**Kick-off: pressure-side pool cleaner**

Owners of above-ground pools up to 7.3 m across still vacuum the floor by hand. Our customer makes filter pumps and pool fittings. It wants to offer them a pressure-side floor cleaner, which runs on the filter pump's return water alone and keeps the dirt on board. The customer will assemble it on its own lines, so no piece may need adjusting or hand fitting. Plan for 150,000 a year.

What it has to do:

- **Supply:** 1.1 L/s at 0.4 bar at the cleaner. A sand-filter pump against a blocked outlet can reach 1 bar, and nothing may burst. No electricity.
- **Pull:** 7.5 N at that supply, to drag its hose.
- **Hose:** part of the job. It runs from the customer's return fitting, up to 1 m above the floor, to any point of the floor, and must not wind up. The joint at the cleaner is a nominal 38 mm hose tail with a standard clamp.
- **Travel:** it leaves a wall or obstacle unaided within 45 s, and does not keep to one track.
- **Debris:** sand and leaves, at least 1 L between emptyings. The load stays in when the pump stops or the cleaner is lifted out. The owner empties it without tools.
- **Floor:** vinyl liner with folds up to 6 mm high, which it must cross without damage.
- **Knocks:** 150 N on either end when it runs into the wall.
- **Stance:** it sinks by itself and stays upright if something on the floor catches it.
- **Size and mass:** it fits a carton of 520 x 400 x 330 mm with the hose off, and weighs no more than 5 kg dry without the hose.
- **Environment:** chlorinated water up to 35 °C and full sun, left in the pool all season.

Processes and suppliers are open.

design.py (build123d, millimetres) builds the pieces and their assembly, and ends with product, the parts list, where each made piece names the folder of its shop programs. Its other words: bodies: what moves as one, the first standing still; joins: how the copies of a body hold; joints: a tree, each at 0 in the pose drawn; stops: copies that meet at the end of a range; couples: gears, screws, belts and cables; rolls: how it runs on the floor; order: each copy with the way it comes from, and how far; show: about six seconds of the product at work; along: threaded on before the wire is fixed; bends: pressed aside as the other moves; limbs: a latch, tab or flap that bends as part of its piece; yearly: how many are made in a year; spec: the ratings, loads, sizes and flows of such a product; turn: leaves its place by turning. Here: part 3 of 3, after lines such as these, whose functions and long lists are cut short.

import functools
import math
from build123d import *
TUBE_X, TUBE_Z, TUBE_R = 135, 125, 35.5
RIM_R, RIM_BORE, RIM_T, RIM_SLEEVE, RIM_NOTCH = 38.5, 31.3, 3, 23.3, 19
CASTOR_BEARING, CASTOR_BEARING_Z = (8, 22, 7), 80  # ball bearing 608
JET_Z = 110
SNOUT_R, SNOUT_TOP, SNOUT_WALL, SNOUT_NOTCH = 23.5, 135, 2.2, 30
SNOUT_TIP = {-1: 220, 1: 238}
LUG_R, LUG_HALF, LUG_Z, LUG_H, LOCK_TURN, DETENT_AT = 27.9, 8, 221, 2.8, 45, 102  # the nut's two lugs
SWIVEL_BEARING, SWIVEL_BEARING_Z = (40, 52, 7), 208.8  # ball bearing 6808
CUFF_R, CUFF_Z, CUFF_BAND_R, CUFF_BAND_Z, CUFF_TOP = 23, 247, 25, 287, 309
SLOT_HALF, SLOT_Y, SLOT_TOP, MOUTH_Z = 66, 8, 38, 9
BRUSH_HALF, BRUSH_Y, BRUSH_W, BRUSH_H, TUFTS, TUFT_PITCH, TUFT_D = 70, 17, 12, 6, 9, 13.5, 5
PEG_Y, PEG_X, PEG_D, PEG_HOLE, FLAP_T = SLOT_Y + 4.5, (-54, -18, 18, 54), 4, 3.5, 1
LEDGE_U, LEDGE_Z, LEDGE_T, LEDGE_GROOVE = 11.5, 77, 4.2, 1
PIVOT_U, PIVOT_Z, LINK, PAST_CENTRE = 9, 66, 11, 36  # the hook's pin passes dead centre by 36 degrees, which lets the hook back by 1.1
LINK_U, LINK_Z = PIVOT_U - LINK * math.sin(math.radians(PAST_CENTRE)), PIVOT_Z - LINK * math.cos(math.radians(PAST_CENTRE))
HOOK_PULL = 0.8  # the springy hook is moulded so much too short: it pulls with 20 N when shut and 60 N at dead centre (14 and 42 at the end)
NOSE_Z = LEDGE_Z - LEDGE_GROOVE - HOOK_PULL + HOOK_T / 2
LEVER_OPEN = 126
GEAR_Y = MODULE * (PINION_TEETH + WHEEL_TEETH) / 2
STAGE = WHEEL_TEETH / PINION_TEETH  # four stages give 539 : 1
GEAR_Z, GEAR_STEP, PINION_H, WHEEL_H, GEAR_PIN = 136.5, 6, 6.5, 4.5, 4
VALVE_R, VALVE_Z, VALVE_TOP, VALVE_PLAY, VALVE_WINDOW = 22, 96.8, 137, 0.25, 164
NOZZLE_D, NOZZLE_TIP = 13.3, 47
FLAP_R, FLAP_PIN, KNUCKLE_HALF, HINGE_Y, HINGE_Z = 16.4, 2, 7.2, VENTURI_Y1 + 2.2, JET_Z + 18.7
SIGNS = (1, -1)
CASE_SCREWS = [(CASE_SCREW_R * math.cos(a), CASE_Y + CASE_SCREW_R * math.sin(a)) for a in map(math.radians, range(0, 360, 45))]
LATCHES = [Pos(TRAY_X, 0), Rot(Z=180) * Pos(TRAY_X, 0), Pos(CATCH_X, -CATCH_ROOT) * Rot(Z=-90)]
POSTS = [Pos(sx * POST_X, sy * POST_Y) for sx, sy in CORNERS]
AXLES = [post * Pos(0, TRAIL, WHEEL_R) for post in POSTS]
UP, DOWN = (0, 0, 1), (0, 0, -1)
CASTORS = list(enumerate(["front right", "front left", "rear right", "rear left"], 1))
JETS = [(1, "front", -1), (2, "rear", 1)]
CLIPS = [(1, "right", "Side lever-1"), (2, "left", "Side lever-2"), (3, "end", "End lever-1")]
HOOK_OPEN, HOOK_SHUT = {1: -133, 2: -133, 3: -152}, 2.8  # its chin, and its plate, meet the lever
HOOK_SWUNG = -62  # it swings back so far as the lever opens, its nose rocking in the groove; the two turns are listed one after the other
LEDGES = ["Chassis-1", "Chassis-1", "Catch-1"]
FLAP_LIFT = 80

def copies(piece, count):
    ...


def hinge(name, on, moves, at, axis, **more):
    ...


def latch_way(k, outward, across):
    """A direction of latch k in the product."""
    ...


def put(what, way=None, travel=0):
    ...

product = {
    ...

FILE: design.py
    "bodies": {
        "frame": ["Shell-1"],
        "swivel": ["Swivel stub-1", "Swivel bearing inner-1", "Hose cuff-1", "Hose-1", "Hose clamp-1"],
        **{f"{name} castor": [f"Carrier-{k}", f"Castor bearing outer-{k}", f"Axle pin-{k}"] for k, name in CASTORS},
        **{f"{name} wheel": [f"Tyre-{k}", f"Wheel half-{2 * k - 1}", f"Wheel half-{2 * k}"] for k, name in CASTORS},
        "valve": ["Valve wheel-1", "Valve-1"],
        **{f"gear {k}": [f"Timer gear-{k}"] for k in (1, 2, 3)},
        "turbine": ["Turbine-1"],
        **{f"{name} flap": [f"Outlet flap-{k}"] for k, name, _ in JETS},
        **{f"{name} lever": [lever] for k, name, lever in CLIPS},
        **{f"{name} hook": [f"Latch hook-{k}", f"Hook pin-{k}"] for k, name, _ in CLIPS},
    },
    "joins": [
        *[[copy, "Shell-1", "snap"] for copy in [*copies("Side tube", 2), *copies("Mouth rim", 4), "Front door-1", "Rear door-1"]],
        *[[f"Axle pin-{k}", f"Carrier-{k}", "snap"] for k, _ in CASTORS],
        *[[f"Wheel half-{2 * k - 1}", f"Wheel half-{2 * k}", "weld"] for k, _ in CASTORS],  # ultrasonic; the seam's energy director is left off
        *[[f"Tyre-{k}", f"Wheel half-{2 * k - j}", "press"] for k, _ in CASTORS for j in (0, 1)],  # stretched on, and kept between two lips
        ["Ring nut-1", "Timer cover-1", "snap"],  # a bayonet: the lugs carry the pressure and only the detents snap
        ["Flange-1", "Timer cover-1", "press"],
        ["Swivel bearing inner-1", "Swivel stub-1", "press"],
        ["Swivel bearing outer-1", "Timer cover-1", "press"],
        *[[f"Castor bearing outer-{k}", f"Carrier-{k}", "snap"] for k, _ in CASTORS],
        *[[f"Flap pin-{k}", f"Venturi-{k}", "press"] for k, *_ in JETS],  # the knurl holds it
        ["Net frame-1", "Net mesh-1", "overmould"],
        ["Intake flap-1", "Tray-1", "press"],  # its holes are stretched over four barbed pegs
        *[[copy, f"Brush strip-{k // TUFTS + 1}", "press"] for k, copy in enumerate(copies("Tuft", 2 * TUFTS))],  # a staple in the hole's wall holds each tuft
        *[[f"Lever pin-{k}", "Tray-1", "press"] for k, *_ in CLIPS],  # the knurl holds it
        *[[f"Hook pin-{k}", f"Latch hook-{k}", "press"] for k, *_ in CLIPS],  # the knurl holds it
        ["Hose-1", "Hose cuff-1", "weld"],  # spun into the cuff's socket on a mandrel: a shear weld, 18 long
        ["Hose clamp-1", "Hose cuff-1", "clamp"],
        ["Hose cuff-1", "Swivel stub-1", "snap"],  # the soft cuff stretches over the stub, and the clamp keeps its bead in the groove
    ],
    "joints": [
        hinge("hose swivel", "frame", "swivel", (0, 0, SWIVEL_BEARING_Z + SWIVEL_BEARING[2] / 2), UP),
        *[hinge(f"{name} castor", "frame", f"{name} castor", (POSTS[k - 1] * Pos(Z=CASTOR_BEARING_Z + CASTOR_BEARING[2] / 2)).position, UP) for k, name in CASTORS],
        *[hinge(f"{name} wheel", f"{name} castor", f"{name} wheel", AXLES[k - 1].position, (1, 0, 0)) for k, name in CASTORS],
        hinge("diverter", "frame", "valve", (0, 0, VALVE_TOP), UP),
        *[hinge(f"gear {k}", "frame", f"gear {k}", (0, GEAR_Y * (k % 2), GEAR_Z + k * GEAR_STEP), UP) for k in (1, 2, 3)],
        hinge("turbine", "frame", "turbine", (0, 0, GEAR_Z + 4 * GEAR_STEP), UP),
        *[hinge(f"{name} flap", "frame", f"{name} flap", (0, way * HINGE_Y, HINGE_Z), (way, 0, 0), range=[0, FLAP_LIFT], holds_by="load") for _, name, way in JETS],
        *[hinge(f"{name} lever", "frame", f"{name} lever", (LATCHES[k - 1] * Pos(PIVOT_U, 0, PIVOT_Z)).position, latch_way(k, 0, -1), range=[0, LEVER_OPEN], after={f"{name} hook": HOOK_SWUNG},
                holds_by=[f"Latch hook-{k}", LEDGES[k - 1]]) for k, name, _ in CLIPS],
        *[hinge(f"{name} hook", f"{name} lever", f"{name} hook", (LATCHES[k - 1] * Pos(LINK_U, 0, LINK_Z)).position, latch_way(k, 0, -1), range=[HOOK_OPEN[k], HOOK_SHUT]) for k, name, _ in CLIPS],
    ],
    "stops": [stop for k, name, lever in CLIPS for stop in (
        {"joint": f"{name} lever", "at": LEVER_OPEN, "between": [lever, LEDGES[k - 1]]},
        {"joint": f"{name} hook", "at": HOOK_SHUT, "between": [f"Latch hook-{k}", lever]})],
    "bends": [[f"Latch hook-{k}", LEDGES[k - 1]] for k, *_ in CLIPS],
    # The water drives the turbine, and the turbine the valve; the train is listed from its slow end
    "couples": [
        {"follows": "gear 1", "drive": "diverter", "ratio": -STAGE, "between": ["Timer gear-1", "Valve wheel-1"]},
        {"follows": "gear 2", "drive": "gear 1", "ratio": -STAGE, "between": ["Timer gear-2", "Timer gear-1"]},
        {"follows": "gear 3", "drive": "gear 2", "ratio": -STAGE, "between": ["Timer gear-3", "Timer gear-2"]},
        {"follows": "turbine", "drive": "gear 3", "ratio": -STAGE, "between": ["Turbine-1", "Timer gear-3"]},
    ],
    "limbs": [{"name": "intake flap", "of": "Intake flap-1", "box": [[-SLOT_HALF - 4, -SLOT_Y - 4, -1], [SLOT_HALF + 4, SLOT_Y, FLAP_T + 1]],
               "at": [0, SLOT_Y, SLOT_TOP + FLAP_T], "axis": [-1, 0, 0], "range": [0, 50]}],
    # The wheels run free: the jet's thrust moves the cleaner.
    "rolls": {"along": [0, 1, 0], "wheels": [[f"{name} wheel", f"Tyre-{k}"] for k, name in CASTORS]},
    "order": [
        put("Chassis-1"),
        put(copies("Ballast", 2), UP, 45),
        put(copies("Ballast washer", 4), UP, 25),
        put(copies("Ballast screw", 4), UP, 25),
        put("Catch-1", DOWN, 20),
        put("Catch screw-1", DOWN, 20),
        {"group": "timer", "steps": [
            put("Timer case-1"),
            put("Side pin-1", UP, 45),
            put("Centre pin-1", UP, 80),
            put("Valve-1", UP, 90),
            put("Valve wheel-1", UP, 65),
            *[put(copy, UP, 50) for copy in [*copies("Timer gear", 3), "Turbine-1"]],
            put("Case seal-1", UP, 15),
            put("Timer cover-1", UP, 25),
            put(copies("Case screw", len(CASE_SCREWS)), UP, 25),
            *[put(f"{piece}-{k}", (0, way, 0), 30) for k, _, way in JETS for piece in ("Nozzle seal", "Nozzle")],
        ]},
        put("@timer", UP, 40),
        put(copies("Chassis screw", 6)[4:], DOWN, 65),
        put("Shell-1", UP, 150),
        put(copies("Chassis screw", 4), DOWN, 70),
        put("Flange-1", UP, 10),
        {"group": "swivel", "steps": [put("Swivel stub-1"), put(["Swivel bearing inner-1", "Swivel bearing outer-1"], UP, 80)]},
        put("@swivel", UP, 55),
        {**put("Ring nut-1", UP, 75), "turn": {"at": [0, 0, LUG_Z], "axis": list(UP), "angle": LOCK_TURN}},
        *[step for k, name, way in JETS for step in (
            {"group": f"{name} venturi", "steps": [put(f"Venturi-{k}"), put(f"Outlet flap-{k}", (0, way, 0), 20), put(f"Flap pin-{k}", (way, 0, 0), 25)]},
            put(f"@{name} venturi", (0, way, 0), 160),
            put(f"{name.capitalize()} door-1", (0, way, 0), 90))],
        put("Side tube-1", (1, 0, 0), 70),
        put("Side tube-2", (-1, 0, 0), 70),
        put(copies("Mouth rim", 2), (0, -1, 0), 45),
        put(copies("Mouth rim", 4)[2:], (0, 1, 0), 45),
        *[step for k, name in CASTORS for step in (
            {"group": f"{name} castor", "steps": [put(f"Carrier-{k}"), put([f"Castor bearing inner-{k}", f"Castor bearing outer-{k}"], UP, 15)]},
            put(f"@{name} castor", DOWN, 65))],
        *[put(copies(piece, 4), DOWN, 65) for piece in ("Castor washer", "Castor screw")],
        *[step for k, name in CASTORS for step in (
            {"group": f"{name} wheel", "steps": [put(f"Wheel half-{2 * k - 1}"), put(f"Tyre-{k}", (-1, 0, 0), 30), put(f"Wheel half-{2 * k}", (-1, 0, 0), 20)]},
            put(f"@{name} wheel", DOWN, 55),
            put(f"Axle pin-{k}", (-1, 0, 0), 70))],
        {"group": "net", "steps": [put("Net mesh-1"), put("Net frame-1", UP, 10)]},  # the frame is moulded round the mesh, not put on
        put("@net", DOWN, 80),
        {"group": "tray", "steps": [
            put("Tray-1"),
            put("Intake flap-1", UP, 40),
            put(copies("Brush strip", 2), DOWN, 20),
            put(copies("Brush screw", 4), DOWN, 20),
            put(copies("Tuft", 2 * TUFTS), DOWN, 15),
        ]},
        put("@tray", DOWN, 75),
        *[step for k, name, lever in CLIPS for step in (
            {"group": f"{name} latch", "steps": [put(lever), put(f"Latch hook-{k}", latch_way(k, 1, 0), 20), put(f"Hook pin-{k}", latch_way(k, 0, 1), 45)]},
            {"put": [f"@{name} latch"], "turn": {"at": list((LATCHES[k - 1] * Pos(PIVOT_U, 0, NOSE_Z)).position), "axis": latch_way(k, 0, -1), "angle": 8},
             "path": [[0, 0, LEDGE_GROOVE + HOOK_PULL + 0.2], latch_way(k, 55, 0)]},
            put(f"Lever pin-{k}", latch_way(k, 0, 1), 55))],
        {"group": "hose", "steps": [put("Hose cuff-1"), put("Hose-1", UP, 25), put("Hose clamp-1", DOWN, 45)]},
        put("@hose", UP, 45),
    ],
    "show": [
        {"move": {"rear flap": 65, "intake flap": 40}, "seconds": 0.4},
        {"move": {"roll": -350, "diverter": 70, "hose swivel": 60}, "seconds": 2, "steady": True},
        {"move": {"diverter": 110, "rear flap": 0, "front flap": 65, **{f"{name} castor": 180 for _, name in CASTORS}}, "seconds": 1.4},
        {"move": {"roll": 0, "diverter": 200, "hose swivel": 200}, "seconds": 2, "steady": True},
        {"move": {"front flap": 0, "intake flap": 0}, "seconds": 0.4},
    ],
    "spec": {
        "grams": 4000,
        "size": [2 * (TUBE_X + RIM_R), SNOUT_TIP[1] + SNOUT_TIP[-1], None],
        "flows": [{"of": "water", "bar": 0.4, "in": [0, 0, CUFF_TOP + 60], "out": [0, way * (NOZZLE_TIP - 3), JET_Z], "bore": 8,
                   "open": {"diverter": 90 - 90 * way}, "shut": {"diverter": 90 + 90 * way}} for way in SIGNS],
        "loads": [{"in": "Timer case-1", "bar": 1},  # a sand-filter pump against a blocked jet
                  {"on": "Rear door-1", "newtons": 150, "way": [0, -1, 0], "at": [0, SNOUT_TIP[1], SNOUT_TOP - 3]}],  # the snout runs into the pool's wall
    },
}
